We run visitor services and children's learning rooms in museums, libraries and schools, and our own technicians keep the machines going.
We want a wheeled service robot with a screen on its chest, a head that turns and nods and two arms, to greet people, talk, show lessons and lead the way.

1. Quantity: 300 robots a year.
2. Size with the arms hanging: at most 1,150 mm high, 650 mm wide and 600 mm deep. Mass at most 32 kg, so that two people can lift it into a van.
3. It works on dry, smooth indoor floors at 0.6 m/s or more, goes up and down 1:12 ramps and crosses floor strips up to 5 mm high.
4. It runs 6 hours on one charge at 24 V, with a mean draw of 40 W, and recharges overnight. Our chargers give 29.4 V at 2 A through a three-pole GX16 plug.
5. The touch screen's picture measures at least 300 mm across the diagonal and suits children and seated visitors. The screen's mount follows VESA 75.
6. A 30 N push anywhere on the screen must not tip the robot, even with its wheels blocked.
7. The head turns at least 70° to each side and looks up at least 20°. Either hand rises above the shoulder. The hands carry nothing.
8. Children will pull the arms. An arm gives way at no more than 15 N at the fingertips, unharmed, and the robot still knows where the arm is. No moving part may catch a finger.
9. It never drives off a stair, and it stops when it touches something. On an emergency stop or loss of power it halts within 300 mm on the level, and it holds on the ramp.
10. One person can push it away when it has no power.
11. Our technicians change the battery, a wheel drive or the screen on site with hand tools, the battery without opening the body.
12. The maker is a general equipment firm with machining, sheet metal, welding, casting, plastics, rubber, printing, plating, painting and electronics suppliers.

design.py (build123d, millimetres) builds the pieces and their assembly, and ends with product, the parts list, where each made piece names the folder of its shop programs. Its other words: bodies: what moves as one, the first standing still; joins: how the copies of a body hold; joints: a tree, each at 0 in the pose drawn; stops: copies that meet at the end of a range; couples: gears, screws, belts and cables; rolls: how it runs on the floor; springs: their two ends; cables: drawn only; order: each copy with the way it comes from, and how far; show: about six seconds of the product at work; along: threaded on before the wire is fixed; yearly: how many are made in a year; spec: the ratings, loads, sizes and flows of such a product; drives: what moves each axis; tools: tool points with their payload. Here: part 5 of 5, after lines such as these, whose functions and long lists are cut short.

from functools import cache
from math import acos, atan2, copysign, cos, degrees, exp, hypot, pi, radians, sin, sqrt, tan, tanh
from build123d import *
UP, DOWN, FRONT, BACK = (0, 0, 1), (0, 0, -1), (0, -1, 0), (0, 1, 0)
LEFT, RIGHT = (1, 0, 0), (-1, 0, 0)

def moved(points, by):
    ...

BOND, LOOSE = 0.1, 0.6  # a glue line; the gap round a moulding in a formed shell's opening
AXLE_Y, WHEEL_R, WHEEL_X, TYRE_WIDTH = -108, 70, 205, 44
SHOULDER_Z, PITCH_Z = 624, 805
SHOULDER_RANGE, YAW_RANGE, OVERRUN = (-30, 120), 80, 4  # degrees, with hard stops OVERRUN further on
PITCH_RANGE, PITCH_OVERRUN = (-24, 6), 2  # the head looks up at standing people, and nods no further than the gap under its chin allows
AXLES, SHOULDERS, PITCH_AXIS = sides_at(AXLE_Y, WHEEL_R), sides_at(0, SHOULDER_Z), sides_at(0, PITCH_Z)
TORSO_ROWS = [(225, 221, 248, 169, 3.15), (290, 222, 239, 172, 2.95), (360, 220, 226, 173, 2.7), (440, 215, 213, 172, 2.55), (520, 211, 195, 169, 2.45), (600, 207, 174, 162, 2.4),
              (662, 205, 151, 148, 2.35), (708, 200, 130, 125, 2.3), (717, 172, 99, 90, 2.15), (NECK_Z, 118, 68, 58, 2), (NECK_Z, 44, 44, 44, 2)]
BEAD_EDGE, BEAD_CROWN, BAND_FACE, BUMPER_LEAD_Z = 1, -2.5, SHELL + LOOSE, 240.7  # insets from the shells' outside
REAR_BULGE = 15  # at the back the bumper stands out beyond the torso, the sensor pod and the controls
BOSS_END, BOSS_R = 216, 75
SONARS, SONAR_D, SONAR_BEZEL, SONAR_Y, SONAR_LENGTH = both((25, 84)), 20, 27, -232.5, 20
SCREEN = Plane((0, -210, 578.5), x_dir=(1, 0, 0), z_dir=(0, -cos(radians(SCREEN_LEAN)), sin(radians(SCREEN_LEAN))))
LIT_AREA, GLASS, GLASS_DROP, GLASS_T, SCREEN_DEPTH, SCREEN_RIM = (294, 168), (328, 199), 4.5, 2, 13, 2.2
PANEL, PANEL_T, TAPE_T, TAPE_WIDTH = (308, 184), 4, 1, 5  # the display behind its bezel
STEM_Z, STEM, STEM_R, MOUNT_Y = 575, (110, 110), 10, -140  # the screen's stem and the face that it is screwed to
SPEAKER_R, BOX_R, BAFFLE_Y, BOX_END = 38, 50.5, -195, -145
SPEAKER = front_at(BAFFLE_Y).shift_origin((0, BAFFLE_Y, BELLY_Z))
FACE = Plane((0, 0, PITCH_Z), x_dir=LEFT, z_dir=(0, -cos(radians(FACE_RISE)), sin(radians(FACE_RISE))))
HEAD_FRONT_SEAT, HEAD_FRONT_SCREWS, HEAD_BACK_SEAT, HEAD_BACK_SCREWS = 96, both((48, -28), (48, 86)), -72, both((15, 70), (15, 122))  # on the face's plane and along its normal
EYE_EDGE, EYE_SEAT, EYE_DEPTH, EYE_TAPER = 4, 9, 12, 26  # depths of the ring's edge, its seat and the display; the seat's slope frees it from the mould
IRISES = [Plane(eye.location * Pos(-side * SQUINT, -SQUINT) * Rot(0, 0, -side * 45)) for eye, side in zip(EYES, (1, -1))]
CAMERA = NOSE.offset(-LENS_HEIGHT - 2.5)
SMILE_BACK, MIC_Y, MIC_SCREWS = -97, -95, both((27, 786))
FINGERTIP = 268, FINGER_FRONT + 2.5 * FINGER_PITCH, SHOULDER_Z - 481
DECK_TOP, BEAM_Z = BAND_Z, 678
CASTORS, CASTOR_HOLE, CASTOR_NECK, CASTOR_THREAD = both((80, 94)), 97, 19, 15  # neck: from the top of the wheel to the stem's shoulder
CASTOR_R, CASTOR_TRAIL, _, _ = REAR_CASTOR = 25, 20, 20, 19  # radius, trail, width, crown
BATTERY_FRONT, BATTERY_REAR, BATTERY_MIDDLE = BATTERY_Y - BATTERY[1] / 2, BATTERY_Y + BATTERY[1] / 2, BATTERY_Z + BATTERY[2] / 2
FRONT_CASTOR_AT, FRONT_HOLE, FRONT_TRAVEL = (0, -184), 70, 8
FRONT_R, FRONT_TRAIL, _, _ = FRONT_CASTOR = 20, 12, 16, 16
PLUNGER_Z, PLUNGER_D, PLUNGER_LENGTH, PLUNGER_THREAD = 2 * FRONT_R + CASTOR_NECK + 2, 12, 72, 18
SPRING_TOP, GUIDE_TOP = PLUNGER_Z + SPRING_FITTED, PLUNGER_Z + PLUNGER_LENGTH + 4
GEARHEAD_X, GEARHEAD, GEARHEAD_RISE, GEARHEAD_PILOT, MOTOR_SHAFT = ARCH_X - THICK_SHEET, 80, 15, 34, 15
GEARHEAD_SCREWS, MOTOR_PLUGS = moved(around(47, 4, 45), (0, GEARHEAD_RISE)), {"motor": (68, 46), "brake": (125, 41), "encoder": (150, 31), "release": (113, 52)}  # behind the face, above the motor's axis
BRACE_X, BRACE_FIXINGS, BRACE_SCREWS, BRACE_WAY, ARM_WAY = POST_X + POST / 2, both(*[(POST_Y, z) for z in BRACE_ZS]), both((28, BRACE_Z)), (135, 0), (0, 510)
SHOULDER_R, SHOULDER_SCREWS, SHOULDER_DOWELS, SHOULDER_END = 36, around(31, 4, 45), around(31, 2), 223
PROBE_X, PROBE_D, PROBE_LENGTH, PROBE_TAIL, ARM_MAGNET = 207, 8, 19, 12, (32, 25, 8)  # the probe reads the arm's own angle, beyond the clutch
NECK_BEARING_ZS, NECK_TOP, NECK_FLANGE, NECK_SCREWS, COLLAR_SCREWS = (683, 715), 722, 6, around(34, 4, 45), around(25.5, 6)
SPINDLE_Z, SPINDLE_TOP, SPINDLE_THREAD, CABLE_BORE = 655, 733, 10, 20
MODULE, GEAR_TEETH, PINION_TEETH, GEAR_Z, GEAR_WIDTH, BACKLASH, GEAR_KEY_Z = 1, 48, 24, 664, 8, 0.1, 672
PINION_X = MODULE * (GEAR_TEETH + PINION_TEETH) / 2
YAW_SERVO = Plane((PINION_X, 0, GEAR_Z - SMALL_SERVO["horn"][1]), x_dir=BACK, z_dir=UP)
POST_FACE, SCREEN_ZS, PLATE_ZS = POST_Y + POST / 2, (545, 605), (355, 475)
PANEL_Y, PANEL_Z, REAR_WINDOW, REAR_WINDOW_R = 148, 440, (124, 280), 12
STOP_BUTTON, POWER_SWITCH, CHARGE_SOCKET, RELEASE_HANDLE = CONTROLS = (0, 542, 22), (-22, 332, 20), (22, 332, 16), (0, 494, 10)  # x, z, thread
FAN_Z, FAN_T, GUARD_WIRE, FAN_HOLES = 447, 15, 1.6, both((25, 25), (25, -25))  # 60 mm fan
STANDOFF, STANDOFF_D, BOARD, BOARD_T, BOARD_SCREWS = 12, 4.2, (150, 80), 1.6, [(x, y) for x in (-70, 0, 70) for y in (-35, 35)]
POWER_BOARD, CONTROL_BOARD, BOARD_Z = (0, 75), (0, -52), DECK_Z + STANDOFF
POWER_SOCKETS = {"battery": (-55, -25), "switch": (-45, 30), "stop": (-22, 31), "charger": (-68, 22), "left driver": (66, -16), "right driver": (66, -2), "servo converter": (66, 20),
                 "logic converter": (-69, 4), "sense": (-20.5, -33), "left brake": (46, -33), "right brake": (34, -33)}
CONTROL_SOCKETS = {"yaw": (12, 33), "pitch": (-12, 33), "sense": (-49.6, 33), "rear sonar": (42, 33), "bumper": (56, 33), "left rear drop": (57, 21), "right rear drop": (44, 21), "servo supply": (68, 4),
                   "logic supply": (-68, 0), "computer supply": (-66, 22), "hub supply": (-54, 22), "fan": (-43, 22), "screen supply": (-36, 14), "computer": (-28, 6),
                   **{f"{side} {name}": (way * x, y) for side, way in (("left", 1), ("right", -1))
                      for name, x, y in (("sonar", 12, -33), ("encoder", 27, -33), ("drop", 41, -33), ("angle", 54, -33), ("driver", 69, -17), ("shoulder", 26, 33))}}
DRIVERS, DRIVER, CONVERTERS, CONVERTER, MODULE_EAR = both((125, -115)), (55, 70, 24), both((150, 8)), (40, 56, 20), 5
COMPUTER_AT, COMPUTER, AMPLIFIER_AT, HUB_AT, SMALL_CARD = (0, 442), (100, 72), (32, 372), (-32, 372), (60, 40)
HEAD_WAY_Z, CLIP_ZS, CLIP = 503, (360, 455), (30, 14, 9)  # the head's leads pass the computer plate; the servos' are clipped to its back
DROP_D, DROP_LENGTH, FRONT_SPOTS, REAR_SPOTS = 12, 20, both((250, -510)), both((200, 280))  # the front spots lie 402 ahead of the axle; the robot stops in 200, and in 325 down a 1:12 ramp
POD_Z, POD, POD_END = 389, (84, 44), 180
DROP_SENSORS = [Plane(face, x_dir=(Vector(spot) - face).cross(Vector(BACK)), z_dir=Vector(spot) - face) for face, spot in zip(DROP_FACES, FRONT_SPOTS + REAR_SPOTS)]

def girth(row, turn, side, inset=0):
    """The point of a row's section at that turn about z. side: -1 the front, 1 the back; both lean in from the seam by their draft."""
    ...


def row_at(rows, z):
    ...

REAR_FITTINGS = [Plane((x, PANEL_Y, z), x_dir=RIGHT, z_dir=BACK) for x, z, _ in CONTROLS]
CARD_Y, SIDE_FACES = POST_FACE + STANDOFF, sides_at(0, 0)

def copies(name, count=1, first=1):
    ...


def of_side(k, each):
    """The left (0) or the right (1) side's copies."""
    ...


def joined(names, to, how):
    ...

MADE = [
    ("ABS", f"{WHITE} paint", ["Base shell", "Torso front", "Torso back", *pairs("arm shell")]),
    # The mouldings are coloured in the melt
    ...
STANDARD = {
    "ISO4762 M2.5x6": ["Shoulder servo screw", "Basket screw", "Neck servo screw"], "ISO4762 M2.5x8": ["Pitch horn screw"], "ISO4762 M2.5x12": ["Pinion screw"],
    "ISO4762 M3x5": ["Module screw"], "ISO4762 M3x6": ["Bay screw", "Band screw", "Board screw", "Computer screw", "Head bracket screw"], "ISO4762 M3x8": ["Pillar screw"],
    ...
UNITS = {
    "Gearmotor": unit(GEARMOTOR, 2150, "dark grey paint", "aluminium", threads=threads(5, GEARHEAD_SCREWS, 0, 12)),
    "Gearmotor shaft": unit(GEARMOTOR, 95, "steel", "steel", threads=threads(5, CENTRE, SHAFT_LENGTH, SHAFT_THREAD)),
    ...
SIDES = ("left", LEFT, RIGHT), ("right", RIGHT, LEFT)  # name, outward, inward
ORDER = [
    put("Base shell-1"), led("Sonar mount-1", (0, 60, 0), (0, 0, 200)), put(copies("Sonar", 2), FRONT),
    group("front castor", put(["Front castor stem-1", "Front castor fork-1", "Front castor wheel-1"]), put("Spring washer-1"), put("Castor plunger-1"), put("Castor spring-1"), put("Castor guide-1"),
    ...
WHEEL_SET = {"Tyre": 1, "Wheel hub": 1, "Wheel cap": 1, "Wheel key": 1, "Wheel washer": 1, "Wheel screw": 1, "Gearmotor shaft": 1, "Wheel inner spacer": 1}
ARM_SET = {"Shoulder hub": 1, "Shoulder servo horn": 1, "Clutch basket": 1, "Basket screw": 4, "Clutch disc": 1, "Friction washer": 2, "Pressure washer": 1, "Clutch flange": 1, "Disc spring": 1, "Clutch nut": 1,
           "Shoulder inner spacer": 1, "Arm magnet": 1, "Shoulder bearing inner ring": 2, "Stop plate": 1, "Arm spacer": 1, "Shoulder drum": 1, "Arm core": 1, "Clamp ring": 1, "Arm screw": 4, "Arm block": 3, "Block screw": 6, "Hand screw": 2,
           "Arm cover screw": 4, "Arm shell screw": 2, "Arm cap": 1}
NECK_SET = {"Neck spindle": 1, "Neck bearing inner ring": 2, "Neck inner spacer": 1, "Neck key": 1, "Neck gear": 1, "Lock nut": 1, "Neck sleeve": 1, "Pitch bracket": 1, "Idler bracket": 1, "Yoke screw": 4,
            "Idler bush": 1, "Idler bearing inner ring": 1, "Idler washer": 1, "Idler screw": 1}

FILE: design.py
HEAD_SET = {"Head front": 1, "Head back": 1, "Head frame": 1, "Nod pin": 1, "Nod pin nut": 1, "Pitch horn screw": 4, "Idler cup": 1, "Idler bearing outer ring": 1, "Cup screw": 3, "Head bracket screw": 4, "Head nut": 4,
            "Head front screw": 4, "Head back screw": 4, "Eye display": 2, "Eye screw": 4, "Eye ring": 2, "Camera": 1, "Camera screw": 4, "Microphone": 1, "Microphone screw": 2, "Smile": 1, "Ear screw": 4,
            **{f"{side} {piece}": 1 for side in ("Left", "Right") for piece in ("head bracket", "eye diffuser", "ear", "ear rim", "side ring", "side panel")}}
BODIES = {"frame": ["Base plate-1"], "plunger": ["Castor plunger-1", "Front castor stem-1", "Spring washer-1", "Plunger washer-1", "Castor nut-3"],
          "front castor": ["Front castor fork-1"], "front castor wheel": ["Front castor wheel-1"]}
JOINTS = [{"name": "suspension", "type": "slide", "on": "frame", "moves": "plunger", "at": [*FRONT_CASTOR_AT, SPRING_TOP], "axis": UP, "range": [0, FRONT_TRAVEL]},
          {"name": "front swivel", "type": "hinge", "on": "plunger", "moves": "front castor", "at": [*FRONT_CASTOR_AT, 2 * FRONT_R + 8], "axis": UP},
          {"name": "front castor wheel", "type": "hinge", "on": "front castor", "moves": "front castor wheel", "at": [0, FRONT_CASTOR_AT[1] + FRONT_TRAIL, FRONT_R], "axis": LEFT}]
DRIVES = []
JOINS = [["Sonar mount-1", "Base shell-1", "glue"], ["Speaker box-1", "Torso front-1", "glue"], ["Rear bezel-1", "Torso back-1", "glue"], ["Screen bezel-1", "Screen housing-1", "glue"], ["Smile-1", "Head front-1", "glue"],
         ["Pinion bush-1", "Neck housing-1", "press"], *joined(["Sonar-3", *copies("Drop sensor", 2, 3)], "Rear sensor pod-1", "glue"),
         # Bumper, foam, tape and clips stick by their own adhesive
         *joined([f"Band {end} {side}-1" for end in ("front", "rear") for side in ("left", "right")], "Bumper strip-1", "glue"),
         *joined(["Battery pad-1", *copies("Battery lining", 4)], "Battery bay-1", "glue"), *joined(["Screen housing-1", "Display-1"], "Display tape-1", "glue"), *joined(copies("Cable clip", 2), "Computer plate-1", "glue"),
         # Nuts and standoffs are clinched into the sheet, and the knurled inserts are melted in
         *joined(copies("Floor spacer", 4) + copies("Bridge nut", 4) + copies("Saddle nut", 4), "Base plate-1", "press"), *joined(copies("Panel nut", 4), "Rear panel-1", "press"),
         *joined(copies("Deck standoff", 12), "Deck-1", "press"), *joined(copies("Computer standoff", 12), "Computer plate-1", "press"),
         *joined(copies("Insert", 4, 3), "Screen housing-1", "press"), *joined(copies("Insert", 2, 7), "Battery bay-1", "press"), *joined(copies("Insert", 4, 9), "Head front-1", "press"),
         *joined(copies("Deck grommet", 4), "Deck-1", "snap"), ["Grommet-5", "Computer plate-1", "snap"], ["Deck grommet-5", "Screen bracket-1", "snap"], ["Deck grommet-6", "Rear panel-1", "snap"]]
for k, (side, out, _) in enumerate(SIDES):
    n, own, (castor_x, castor_y) = k + 1, side.title(), CASTORS[k]
    BODIES |= {f"{side} wheel": of_side(k, WHEEL_SET), f"{side} castor": [f"Castor fork-{n}"], f"{side} castor wheel": [f"Castor wheel-{n}"],
               f"{side} arm": of_side(k, ARM_SET) + [f"{own} {piece}-1" for piece in ("arm shell", "arm cover", "hand")]}
    JOINTS += [{"name": f"{side} wheel", "type": "hinge", "on": "frame", "moves": f"{side} wheel", "at": [out[0] * WHEEL_X, AXLE_Y, WHEEL_R], "axis": LEFT},
               {"name": f"{side} swivel", "type": "hinge", "on": "frame", "moves": f"{side} castor", "at": [castor_x, castor_y, 58], "axis": UP},
               {"name": f"{side} castor wheel", "type": "hinge", "on": f"{side} castor", "moves": f"{side} castor wheel", "at": [castor_x, castor_y + CASTOR_TRAIL, CASTOR_R], "axis": LEFT},
               {"name": f"{side} shoulder", "type": "hinge", "on": "frame", "moves": f"{side} arm", "at": [out[0] * BOSS_END, 0, SHOULDER_Z], "axis": RIGHT, "range": SHOULDER_RANGE}]
    DRIVES += [{"joint": f"{side} wheel", "by": [f"Gearmotor-{n}", f"Gearmotor shaft-{n}"], "rated": 4, "peak": 6, "speed": 600, "brake": True},
               {"joint": f"{side} shoulder", "by": [f"Shoulder servo-{n}", f"Shoulder servo horn-{n}"], "rated": 3.5, "peak": 4, "speed": 60, "brake": False}]
    JOINS += [[f"Sonar-{n}", "Sonar mount-1", "glue"], [f"Drop sensor-{n}", f"{own} sensor pod-1", "glue"], [f"Tyre-{n}", f"Wheel hub-{n}", "glue"], [f"Wheel cap-{n}", f"Wheel hub-{n}", "snap"],
              [f"Clutch flange-{n}", f"Shoulder hub-{n}", "press"], [f"Arm magnet-{n}", f"Shoulder inner spacer-{n}", "glue"],
              [f"{own} pocket-1", "Torso front-1", "glue"], [f"{own} chest block-1", "Torso front-1", "glue"], [f"Insert-{n}", f"{own} chest block-1", "press"],
              [f"Stop pin-{n}", f"Shoulder housing-{n}", "press"], *joined(of_side(k, {"Shoulder dowel": 2}), f"Shoulder housing-{n}", "press"), *joined(of_side(k, {"Friction washer": 2}), f"Clutch disc-{n}", "glue"),
              *joined(of_side(k, {"Bracket nut": 4}), f"Motor bracket-{n}", "press"), *joined(of_side(k, {"Brace nut": 2}), f"Shoulder brace-{n}", "press"),
              *joined([f"Grommet-{n}", f"Grommet-{n + 2}"], f"Shoulder brace-{n}", "snap"),
              [f"{own} seam strip-1", "Torso front-1", "glue"], *joined([f"Arm cap-{n}", f"Arm block-{3 * n}"], f"{own} arm shell-1", "glue"),
              [f"{own} ear rim-1", f"{own} ear-1", "glue"], [f"{own} eye diffuser-1", f"Eye ring-{n}", "glue"], [f"{own} side panel-1", f"{own} side ring-1", "glue"],
              *joined([f"Eye ring-{n}", f"{own} side ring-1"], "Head front-1", "glue"), *joined(of_side(k, {"Head nut": 2}), f"{own} head bracket-1", "press")]
# The clutch holds the servo's horn to the arm in all normal use, so they are one body; a hand makes it slip, and the angle probe then gives the servo its new zero
BODIES |= {"neck": of_side(0, NECK_SET) + ["Neck servo-2", *copies("Neck servo screw", 4, 5)], "yaw pinion": ["Neck pinion-1", "Neck servo horn-1", *copies("Pinion screw", 4)],
           "head": of_side(0, HEAD_SET) + ["Neck servo horn-2", *copies("Insert", 4, 9)]}
JOINTS += [{"name": "yaw", "type": "hinge", "on": "frame", "moves": "neck", "at": [0, 0, NECK_TOP], "axis": UP, "range": [-YAW_RANGE, YAW_RANGE]},
           {"name": "yaw pinion", "type": "hinge", "on": "frame", "moves": "yaw pinion", "at": [PINION_X, 0, GEAR_Z], "axis": UP},
           {"name": "pitch", "type": "hinge", "on": "neck", "moves": "head", "at": [0, 0, PITCH_Z], "axis": LEFT, "range": PITCH_RANGE}]
# The controller reads the neck servos' current, and backs off when it passes what the head's weight asks by 0.5 N m
DRIVES += [{"joint": "yaw", "by": ["Neck servo-1", "Neck servo horn-1"], "rated": 1.5, "peak": 3, "speed": 90, "brake": False},
           {"joint": "pitch", "by": ["Neck servo-2", "Neck servo horn-2"], "rated": 1.5, "peak": 3, "speed": 45, "brake": False}]


def cable(d, *way, finish="black rubber", bend=3.3):
    """A cable along straight runs, with bends of so many diameters' radius. A name among the points is the body that carries the following ones."""
    body, points, bodies = "frame", [], []
    for item in way:
        if isinstance(item, str):
            body = item
        else:
            points.append(Vector(item))
            bodies.append(body)
    runs = [(b - a).normalized() for a, b in zip(points, points[1:])]
    through = [(bodies[0], points[0], runs[0])]
    for body, corner, before, after in zip(bodies[1:], points[1:], runs, runs[1:]):
        reach = bend * d * tan(radians(before.get_angle(after)) / 2)
        through += [(body, corner - before * reach, before), (body, corner + after * reach, after)] if reach > 0.3 else [(body, corner, after)]
    through.append((bodies[-1], points[-1], runs[-1]))
    return {"d": d, "finish": finish, "through": [[body, [round(v, 2) for v in point], [round(v, 3) for v in run]] for body, point, run in through]}


def plugged(name, z, centre=CONTROL_BOARD, sockets=CONTROL_SOCKETS):
    """From a board's socket straight up to z."""
    (x, y), = moved([sockets[name]], centre)
    return [(x, y, BOARD_Z + BOARD_T), (x, y, z)]


def powered(name, z):
    return plugged(name, z, POWER_BOARD, POWER_SOCKETS)


def into_card(x, z, out=32):
    return [(x, -CARD_Y - out, z), (x, -CARD_Y - 9, z)]


def behind(plane, *depths, at=(0, 0)):
    return [plane.from_local_coords((*at, -depth)) for depth in depths]


def head_cable(socket, x, *end):
    """From the hub's upper sockets through the grommet, where it is tied, then with a free length under the neck through the spindle."""
    return cable(3, *into_card(socket, SMALL_UPPER)[::-1], (socket, -CARD_Y - 32, HEAD_WAY_Z - 45), (x, -CARD_Y - 32, HEAD_WAY_Z), (x, -40, HEAD_WAY_Z), (2 * x, -5, 560),
                 "neck", (x, -5, SPINDLE_Z - 15), (x, -5, 742), (x, -22, 764), (x, -22, 785), "head", *end)


def servo_cable(name, x, *end, d=3.5):
    """From the controller up through both clips."""
    y = CLIP[2] / 2 - POST_FACE
    return cable(d, *plugged(name, 285), (x, y, CLIP_ZS[0] - 25), (x, y, CLIP_ZS[1] + 20), *end)


def pod_cable(name, x, z, *end):
    return cable(2.5, *plugged(name, 300), (x, 110, z), *end)


def screen_cable(d, x, *start, finish="black rubber"):
    """Through the stem to the display's sockets."""
    return cable(d, *start, (x, -CARD_Y - 40, STEM_Z), (x, MOUNT_Y - 20, STEM_Z), *behind(SCREEN, 28, GLASS_T + PANEL_T + 3, at=(x, -15)), finish=finish)


COMPUTER_UPPER, COMPUTER_LOWER, SMALL_UPPER, SMALL_LOWER = [at[1] + way * (size[1] / 2 - 4) for at, size in ((COMPUTER_AT, COMPUTER), (HUB_AT, SMALL_CARD)) for way in (1, -1)]  # rows of sockets
DRIVER_TOP, CONVERTER_TOP, BATTERY_PLUG, RED = DECK_TOP + DRIVER[2], DECK_TOP + CONVERTER[2], BATTERY_MIDDLE + 15, "red rubber"
CABLES = [
    cable(6, *powered("battery", 291), (-20, 8, 291), (-20, 8, 195), (0, 146, 195), (0, 146, BATTERY_PLUG), (0, BATTERY_REAR + 5, BATTERY_PLUG), finish=RED),
    cable(5, *powered("switch", 295), *behind(REAR_FITTINGS[1], 54, 24), finish=RED),
    cable(4, *powered("charger", 305), (0, 80, 315), *behind(REAR_FITTINGS[2], 46, 16), finish=RED),
    cable(3.5, *powered("stop", 275), (-26, 84, 300), (-26, 84, 505), *behind(REAR_FITTINGS[0], 64, 36), finish="yellow rubber"),
    cable(4, *powered("sense", 274), *plugged("sense", 274)[::-1]),
    cable(2.5, *plugged("fan", 282), (-82, 0, 282), (-82, 120, 282), (-58, PANEL_Y - 10, 282), (-58, PANEL_Y - 10, FAN_Z), (-30, PANEL_Y - 10, FAN_Z)),
    cable(2.5, *plugged("bumper", 274), (82, 10, 274), (82, 122, 274), (0, 124, BUMPER_LEAD_Z), girth(row_at(TORSO_ROWS, BUMPER_LEAD_Z), pi / 2, 1, BAND_FACE - BOND - REAR_BULGE)),
    pod_cable("rear sonar", 0, POD_Z, (0, POD_END - SONAR_LENGTH, POD_Z)),
    cable(4, *plugged("computer supply", 312), (2, -CARD_Y - 42, 330), *into_card(2, COMPUTER_LOWER, 42), finish=RED),
    cable(3, *plugged("computer", 305), (9, -CARD_Y - 42, 325), *into_card(9, COMPUTER_LOWER, 42)),
    cable(4, *plugged("hub supply", 305), (-46, -CARD_Y - 32, 325), *into_card(-46, SMALL_LOWER), finish=RED),
    cable(3, *into_card(-15, COMPUTER_LOWER)[::-1], *into_card(-15, SMALL_UPPER)),
    cable(3, *into_card(-20, SMALL_LOWER)[::-1], *into_card(20, SMALL_LOWER)),
    cable(3, *into_card(40, SMALL_LOWER)[::-1], *behind(SPEAKER, BOX_END - BAFFLE_Y + 18, 38)),
    screen_cable(5, 11, *into_card(24, COMPUTER_UPPER, 40)[::-1]),  # HDMI
    screen_cable(3, 0, *into_card(-22, SMALL_UPPER, 40)[::-1]),  # USB, for touch
    screen_cable(3, -10, *plugged("screen supply", 310), (-54, -CARD_Y - 44, 335), (-54, -CARD_Y - 44, 510), finish=RED),
    servo_cable("yaw", 2, (100, 0, 585), *[YAW_SERVO.from_local_coords((0, y, -17)) for y in (-64, -39.5)]),
    servo_cable("pitch", -2, (-15, -20, 490), (1, 0, 590), "neck", (1, 0, SPINDLE_Z), (1, 0, PITCH_Z - 39.5)),
    head_cable(-36, 2, (2, -40, 802), *behind(CAMERA, 25, 5)),
    head_cable(-43, -2, (-8, -42, 808), (-8, MIC_Y + 6, 808), (-3, MIC_Y + 4, MIC_SCREWS[0][1] + 6)),
]
for k, (side, (s, _, _), _) in enumerate(SIDES):
    rail, (sonar_x, sonar_z), way_z, probe_z = ("servo", "logic")[k], SONARS[k], ARM_WAY[1], SHOULDER_Z - SHOULDER_R - PROBE_TAIL
    plugs = {name: [(s * (GEARHEAD_X - back), AXLE_Y, z) for z in (165, WHEEL_R + GEARHEAD_RISE + height)] for name, (back, height) in MOTOR_PLUGS.items()}
    CABLES += [
        cable(5, *powered(f"{side} driver", 298), (70 * s, -20, 298), (70 * s, -87, 298), (137 * s, -87, 298), (137 * s, -87, DRIVER_TOP), finish=RED),
        cable(3, *plugged(f"{side} driver", 278), (108 * s, -87, 278), (108 * s, -87, DRIVER_TOP)),
        cable(6, (115 * s, -143, DRIVER_TOP), (115 * s, -143, 290), (72 * s, -140, 290), (72 * s, -140, 205), *plugs["motor"], finish="grey rubber"),
        cable(3, *powered(f"{side} brake", 278), (2 + 3 * s, 14, 278), (2 + 3 * s, 14, 200), *plugs["brake"], finish="yellow rubber"),
        cable(4.5, *behind(REAR_FITTINGS[3], 40, at=(-2.4 * s, 0)), (2 + 11 * s, 10, RELEASE_HANDLE[1]), (2 + 11 * s, 10, 185), (plugs["release"][0][0], AXLE_Y, 185), plugs["release"][1], bend=9),  # Bowden cable
        cable(3, *plugged(f"{side} encoder", 278), (18 * s, -123, 278), (18 * s, -123, 205), *plugs["encoder"]),
        cable(4, *powered(f"{rail} converter", 290), (150 * s, 80, 290), (150 * s, 29, 290), (150 * s, 29, CONVERTER_TOP), finish=RED),
        cable(4, *plugged(f"{rail} supply", 282), (80 * s, -22, 282), (150 * s, -13, 282), (150 * s, -13, CONVERTER_TOP), finish=RED),
        cable(3, *plugged(f"{side} sonar", 280), (8 * s, -134, 280), (8 * s, -134, 205), (sonar_x, -152, 160), (sonar_x, -152, sonar_z), (sonar_x, SONAR_Y + SONAR_LENGTH, sonar_z)),
        cable(2.5, *plugged(f"{side} drop", 300), (60 * s, -112, 325), (60 * s, -112, 540), (22 * s, -112, STEM_Z), (22 * s, MOUNT_Y - 20, STEM_Z),
              *[SCREEN.from_local_coords((x * s, y, z)) for x, y, z in ((30, 12, -20), (44, 12, -8.2), (112, 0, -8.2), (119, -37, -8.2))], *behind(DROP_SENSORS[k], DROP_LENGTH + 18, DROP_LENGTH)),
        pod_cable(f"{side} rear drop", 16 * s, POD_Z + 9, *behind(DROP_SENSORS[k + 2], DROP_LENGTH + 11, DROP_LENGTH)),
        servo_cable(f"{side} shoulder", 6 * s, (60 * s, 0, way_z), (BRACE_WAY[0] * s, 0, way_z), SHOULDERS[k].from_local_coords((0, -49, BRACE_WAY[0]))),
        servo_cable(f"{side} angle", 10 * s, (66 * s, -4.5, way_z), (180 * s, -4.5, way_z), (180 * s, 0, probe_z - 16), (PROBE_X * s, 0, probe_z - 16), (PROBE_X * s, 0, probe_z), d=2.5),
        head_cable((-29, -50)[k], 6 * s, (9 * s, -48, 830), FACE.from_local_coords((12 * s, 28, HEAD_FRONT_SEAT + 6)), *behind(IRISES[k], EYE_DEPTH + 21, EYE_DEPTH + 4)),
    ]

product = {
    "name": "Wheeled service robot with chest screen",
    "yearly": 300,
    "pieces": {**{name: {"folder": name.lower().replace(" ", "_"), "material": material, "finish": finish} for material, finish, names in MADE for name in names},
               **{name: {"bought": bought} for bought, names in STANDARD.items() for name in names}, **UNITS},
    "bodies": BODIES,
    "joins": JOINS,
    "joints": JOINTS,
    "couples": [{"follows": "yaw pinion", "drive": "yaw", "ratio": -GEAR_TEETH / PINION_TEETH, "between": ["Neck pinion-1", "Neck gear-1"]}],
    "rolls": {"along": FRONT, "wheels": [["left wheel", "Tyre-1"], ["right wheel", "Tyre-2"], ["left castor wheel", "Castor wheel-1"], ["right castor wheel", "Castor wheel-2"],
                                         ["front castor wheel", "Front castor wheel-1"]]},
    "springs": [{"copy": "Castor spring-1", "from": ["plunger", [*FRONT_CASTOR_AT, PLUNGER_Z]], "to": ["frame", [*FRONT_CASTOR_AT, SPRING_TOP]]}],
    "stops": [{"joint": "suspension", "at": rise, "between": [washer, "Castor guide-1"]} for rise, washer in ((0, "Plunger washer-1"), (FRONT_TRAVEL, "Spring washer-1"))],
    "drives": DRIVES,
    "tools": [{"on": f"{side.title()} hand-1", "at": [out[0] * FINGERTIP[0], *FINGERTIP[1:]], "payload_kg": 0} for side, out, _ in SIDES],  # the hands only gesture
    # Rails
    #   24 V battery (29.4 V when full), 288 Wh, 20 A fuse, main switch: 17 A at the peak. The charger (29.4 V 2 A) comes in through a diode.
    #   24 V armed rail, behind the first 30 A relay, which holds itself from this rail; no motor can feed it.
    #     The stop button, a plugged-in charger or the controller opens it, and it stays open until a reset on the screen; the coils have a 0.2 A fuse.
    #   24 V ready rail, behind a small relay on the armed rail: both wheel brakes (0.3 A each, 1 A fuse, a FET with 5 V on its gate) and the charging resistor (10 ohm 7 W, 0.5 A slow fuse).
    #   24 V drive rail, behind the second 30 A relay, which closes once that resistor has charged the rail: two wheel drivers (3.8 A each, peak 5.7) and the servo converter (4 A, 5 A fuse).
    #     The stop button opens all three relays, so that drives and brakes lose their supply even if one contact welds. The controller closes them in turn, reads the rails and the brakes' return,
    #     and does not start with a welded contact, a shorted FET or a brake released by hand.
    #   12 V servo rail, left converter, 8 A: through the controller board to two shoulder servos (1.7 A each when the clutch slips) and two neck servos (1.7 A each at the peak), each on a 2.5 A fuse.
    #   12 V logic rail, right converter, ahead of the relays with a 5 A fuse, 2.7 A: controller board, computer (2 A fuse), USB hub (2 A fuse), screen (0.6 A, 1 A fuse) and fan (0.5 A fuse).
    #   5 V from the hub, 4 A: touch sensor, amplifier, camera, microphone and eyes, 1.2 A in all.
    #   5 V and 3.3 V on the controller board, 0.3 A, limited by their regulators: encoders, sonars, drop sensors, angle probes, microcontroller; the open collectors are pulled up to 3.3 V inside it.
    #     Angle probes, rear drop sensors and rear sonar reach it through dividers (5 V to 3 V); the front sensors end on 5 V tolerant pins.
    # Leads
    #   Each wheel motor: 6 mm cable (phases and Hall sensors) from its driver; the driver takes 5 mm from the power board and 3 mm (speed, direction, brake) from the controller.
    #     The drivers' ramps are set to 1 m/s2, and they coast whenever the spring brakes act.
    #   Each wheel brake: 3 mm lead from the power board. Without current the two give 1.8 N m a wheel: they stop the robot at 1.8 to 2.2 m/s2 and hold it on 10 degrees.
    #     With both arms raised it takes 2.26 m/s2 to lift the rear castors against the front castor's spring.
    #     A Bowden cable from the handle on the rear panel releases each without current, and opens its coil's circuit; the robot is then wheeled away with about 15 N.
    #   Each wheel encoder, sonar, drop sensor and angle probe, and the bumper strip: its own lead to a keyed socket on the controller.
    #     The strip reports a touch and does not cushion it; ahead, the sonars and, at the flanks, a drop sensor's shortened beam stop the robot before that.
    #   Screen: a 5 mm HDMI lead from the computer, a USB lead for touch from the hub, and 12 V from the controller.
    #   Each servo, with its encoder: a 3.5 mm bus lead (12 V, RS-485) from the controller; the pitch servo's runs up the spindle, with those of camera, microphone and eyes.
    #   Stop button (normally closed, in the circuit of all three relays' coils), main switch and charging socket: to the power board. Fan: to the controller.
    #   The robot reverses at 0.2 m/s at most, and drives only with its arms hanging.
    #   The plugs on the leads' ends, their ties, and the spare length that lets a drive or the torso's front be drawn out are not drawn
    "cables": CABLES,
    "order": ORDER,
    "show": [{"move": {"roll": 350}, "seconds": 1.5}, {"light": True, "seconds": 0.3},
             {"move": {"yaw": 45, "pitch": -20, "left shoulder": 110}, "seconds": 1.8},
             {"move": {"yaw": -45, "pitch": 6, "left shoulder": 30, "right shoulder": 90}, "seconds": 1.6},
             {"move": {"yaw": 0, "pitch": 0, "left shoulder": 0, "right shoulder": 0}, "seconds": 1.5}],
    "spec": {"grams": 25000,
             "volts": 24, "watts": 40, "run_hours": 6,  # the mean over a day's work; driving and gesturing at once would take up to 400 W
             "mates": [["Screen bracket-1", "VESA 75"]]},
}
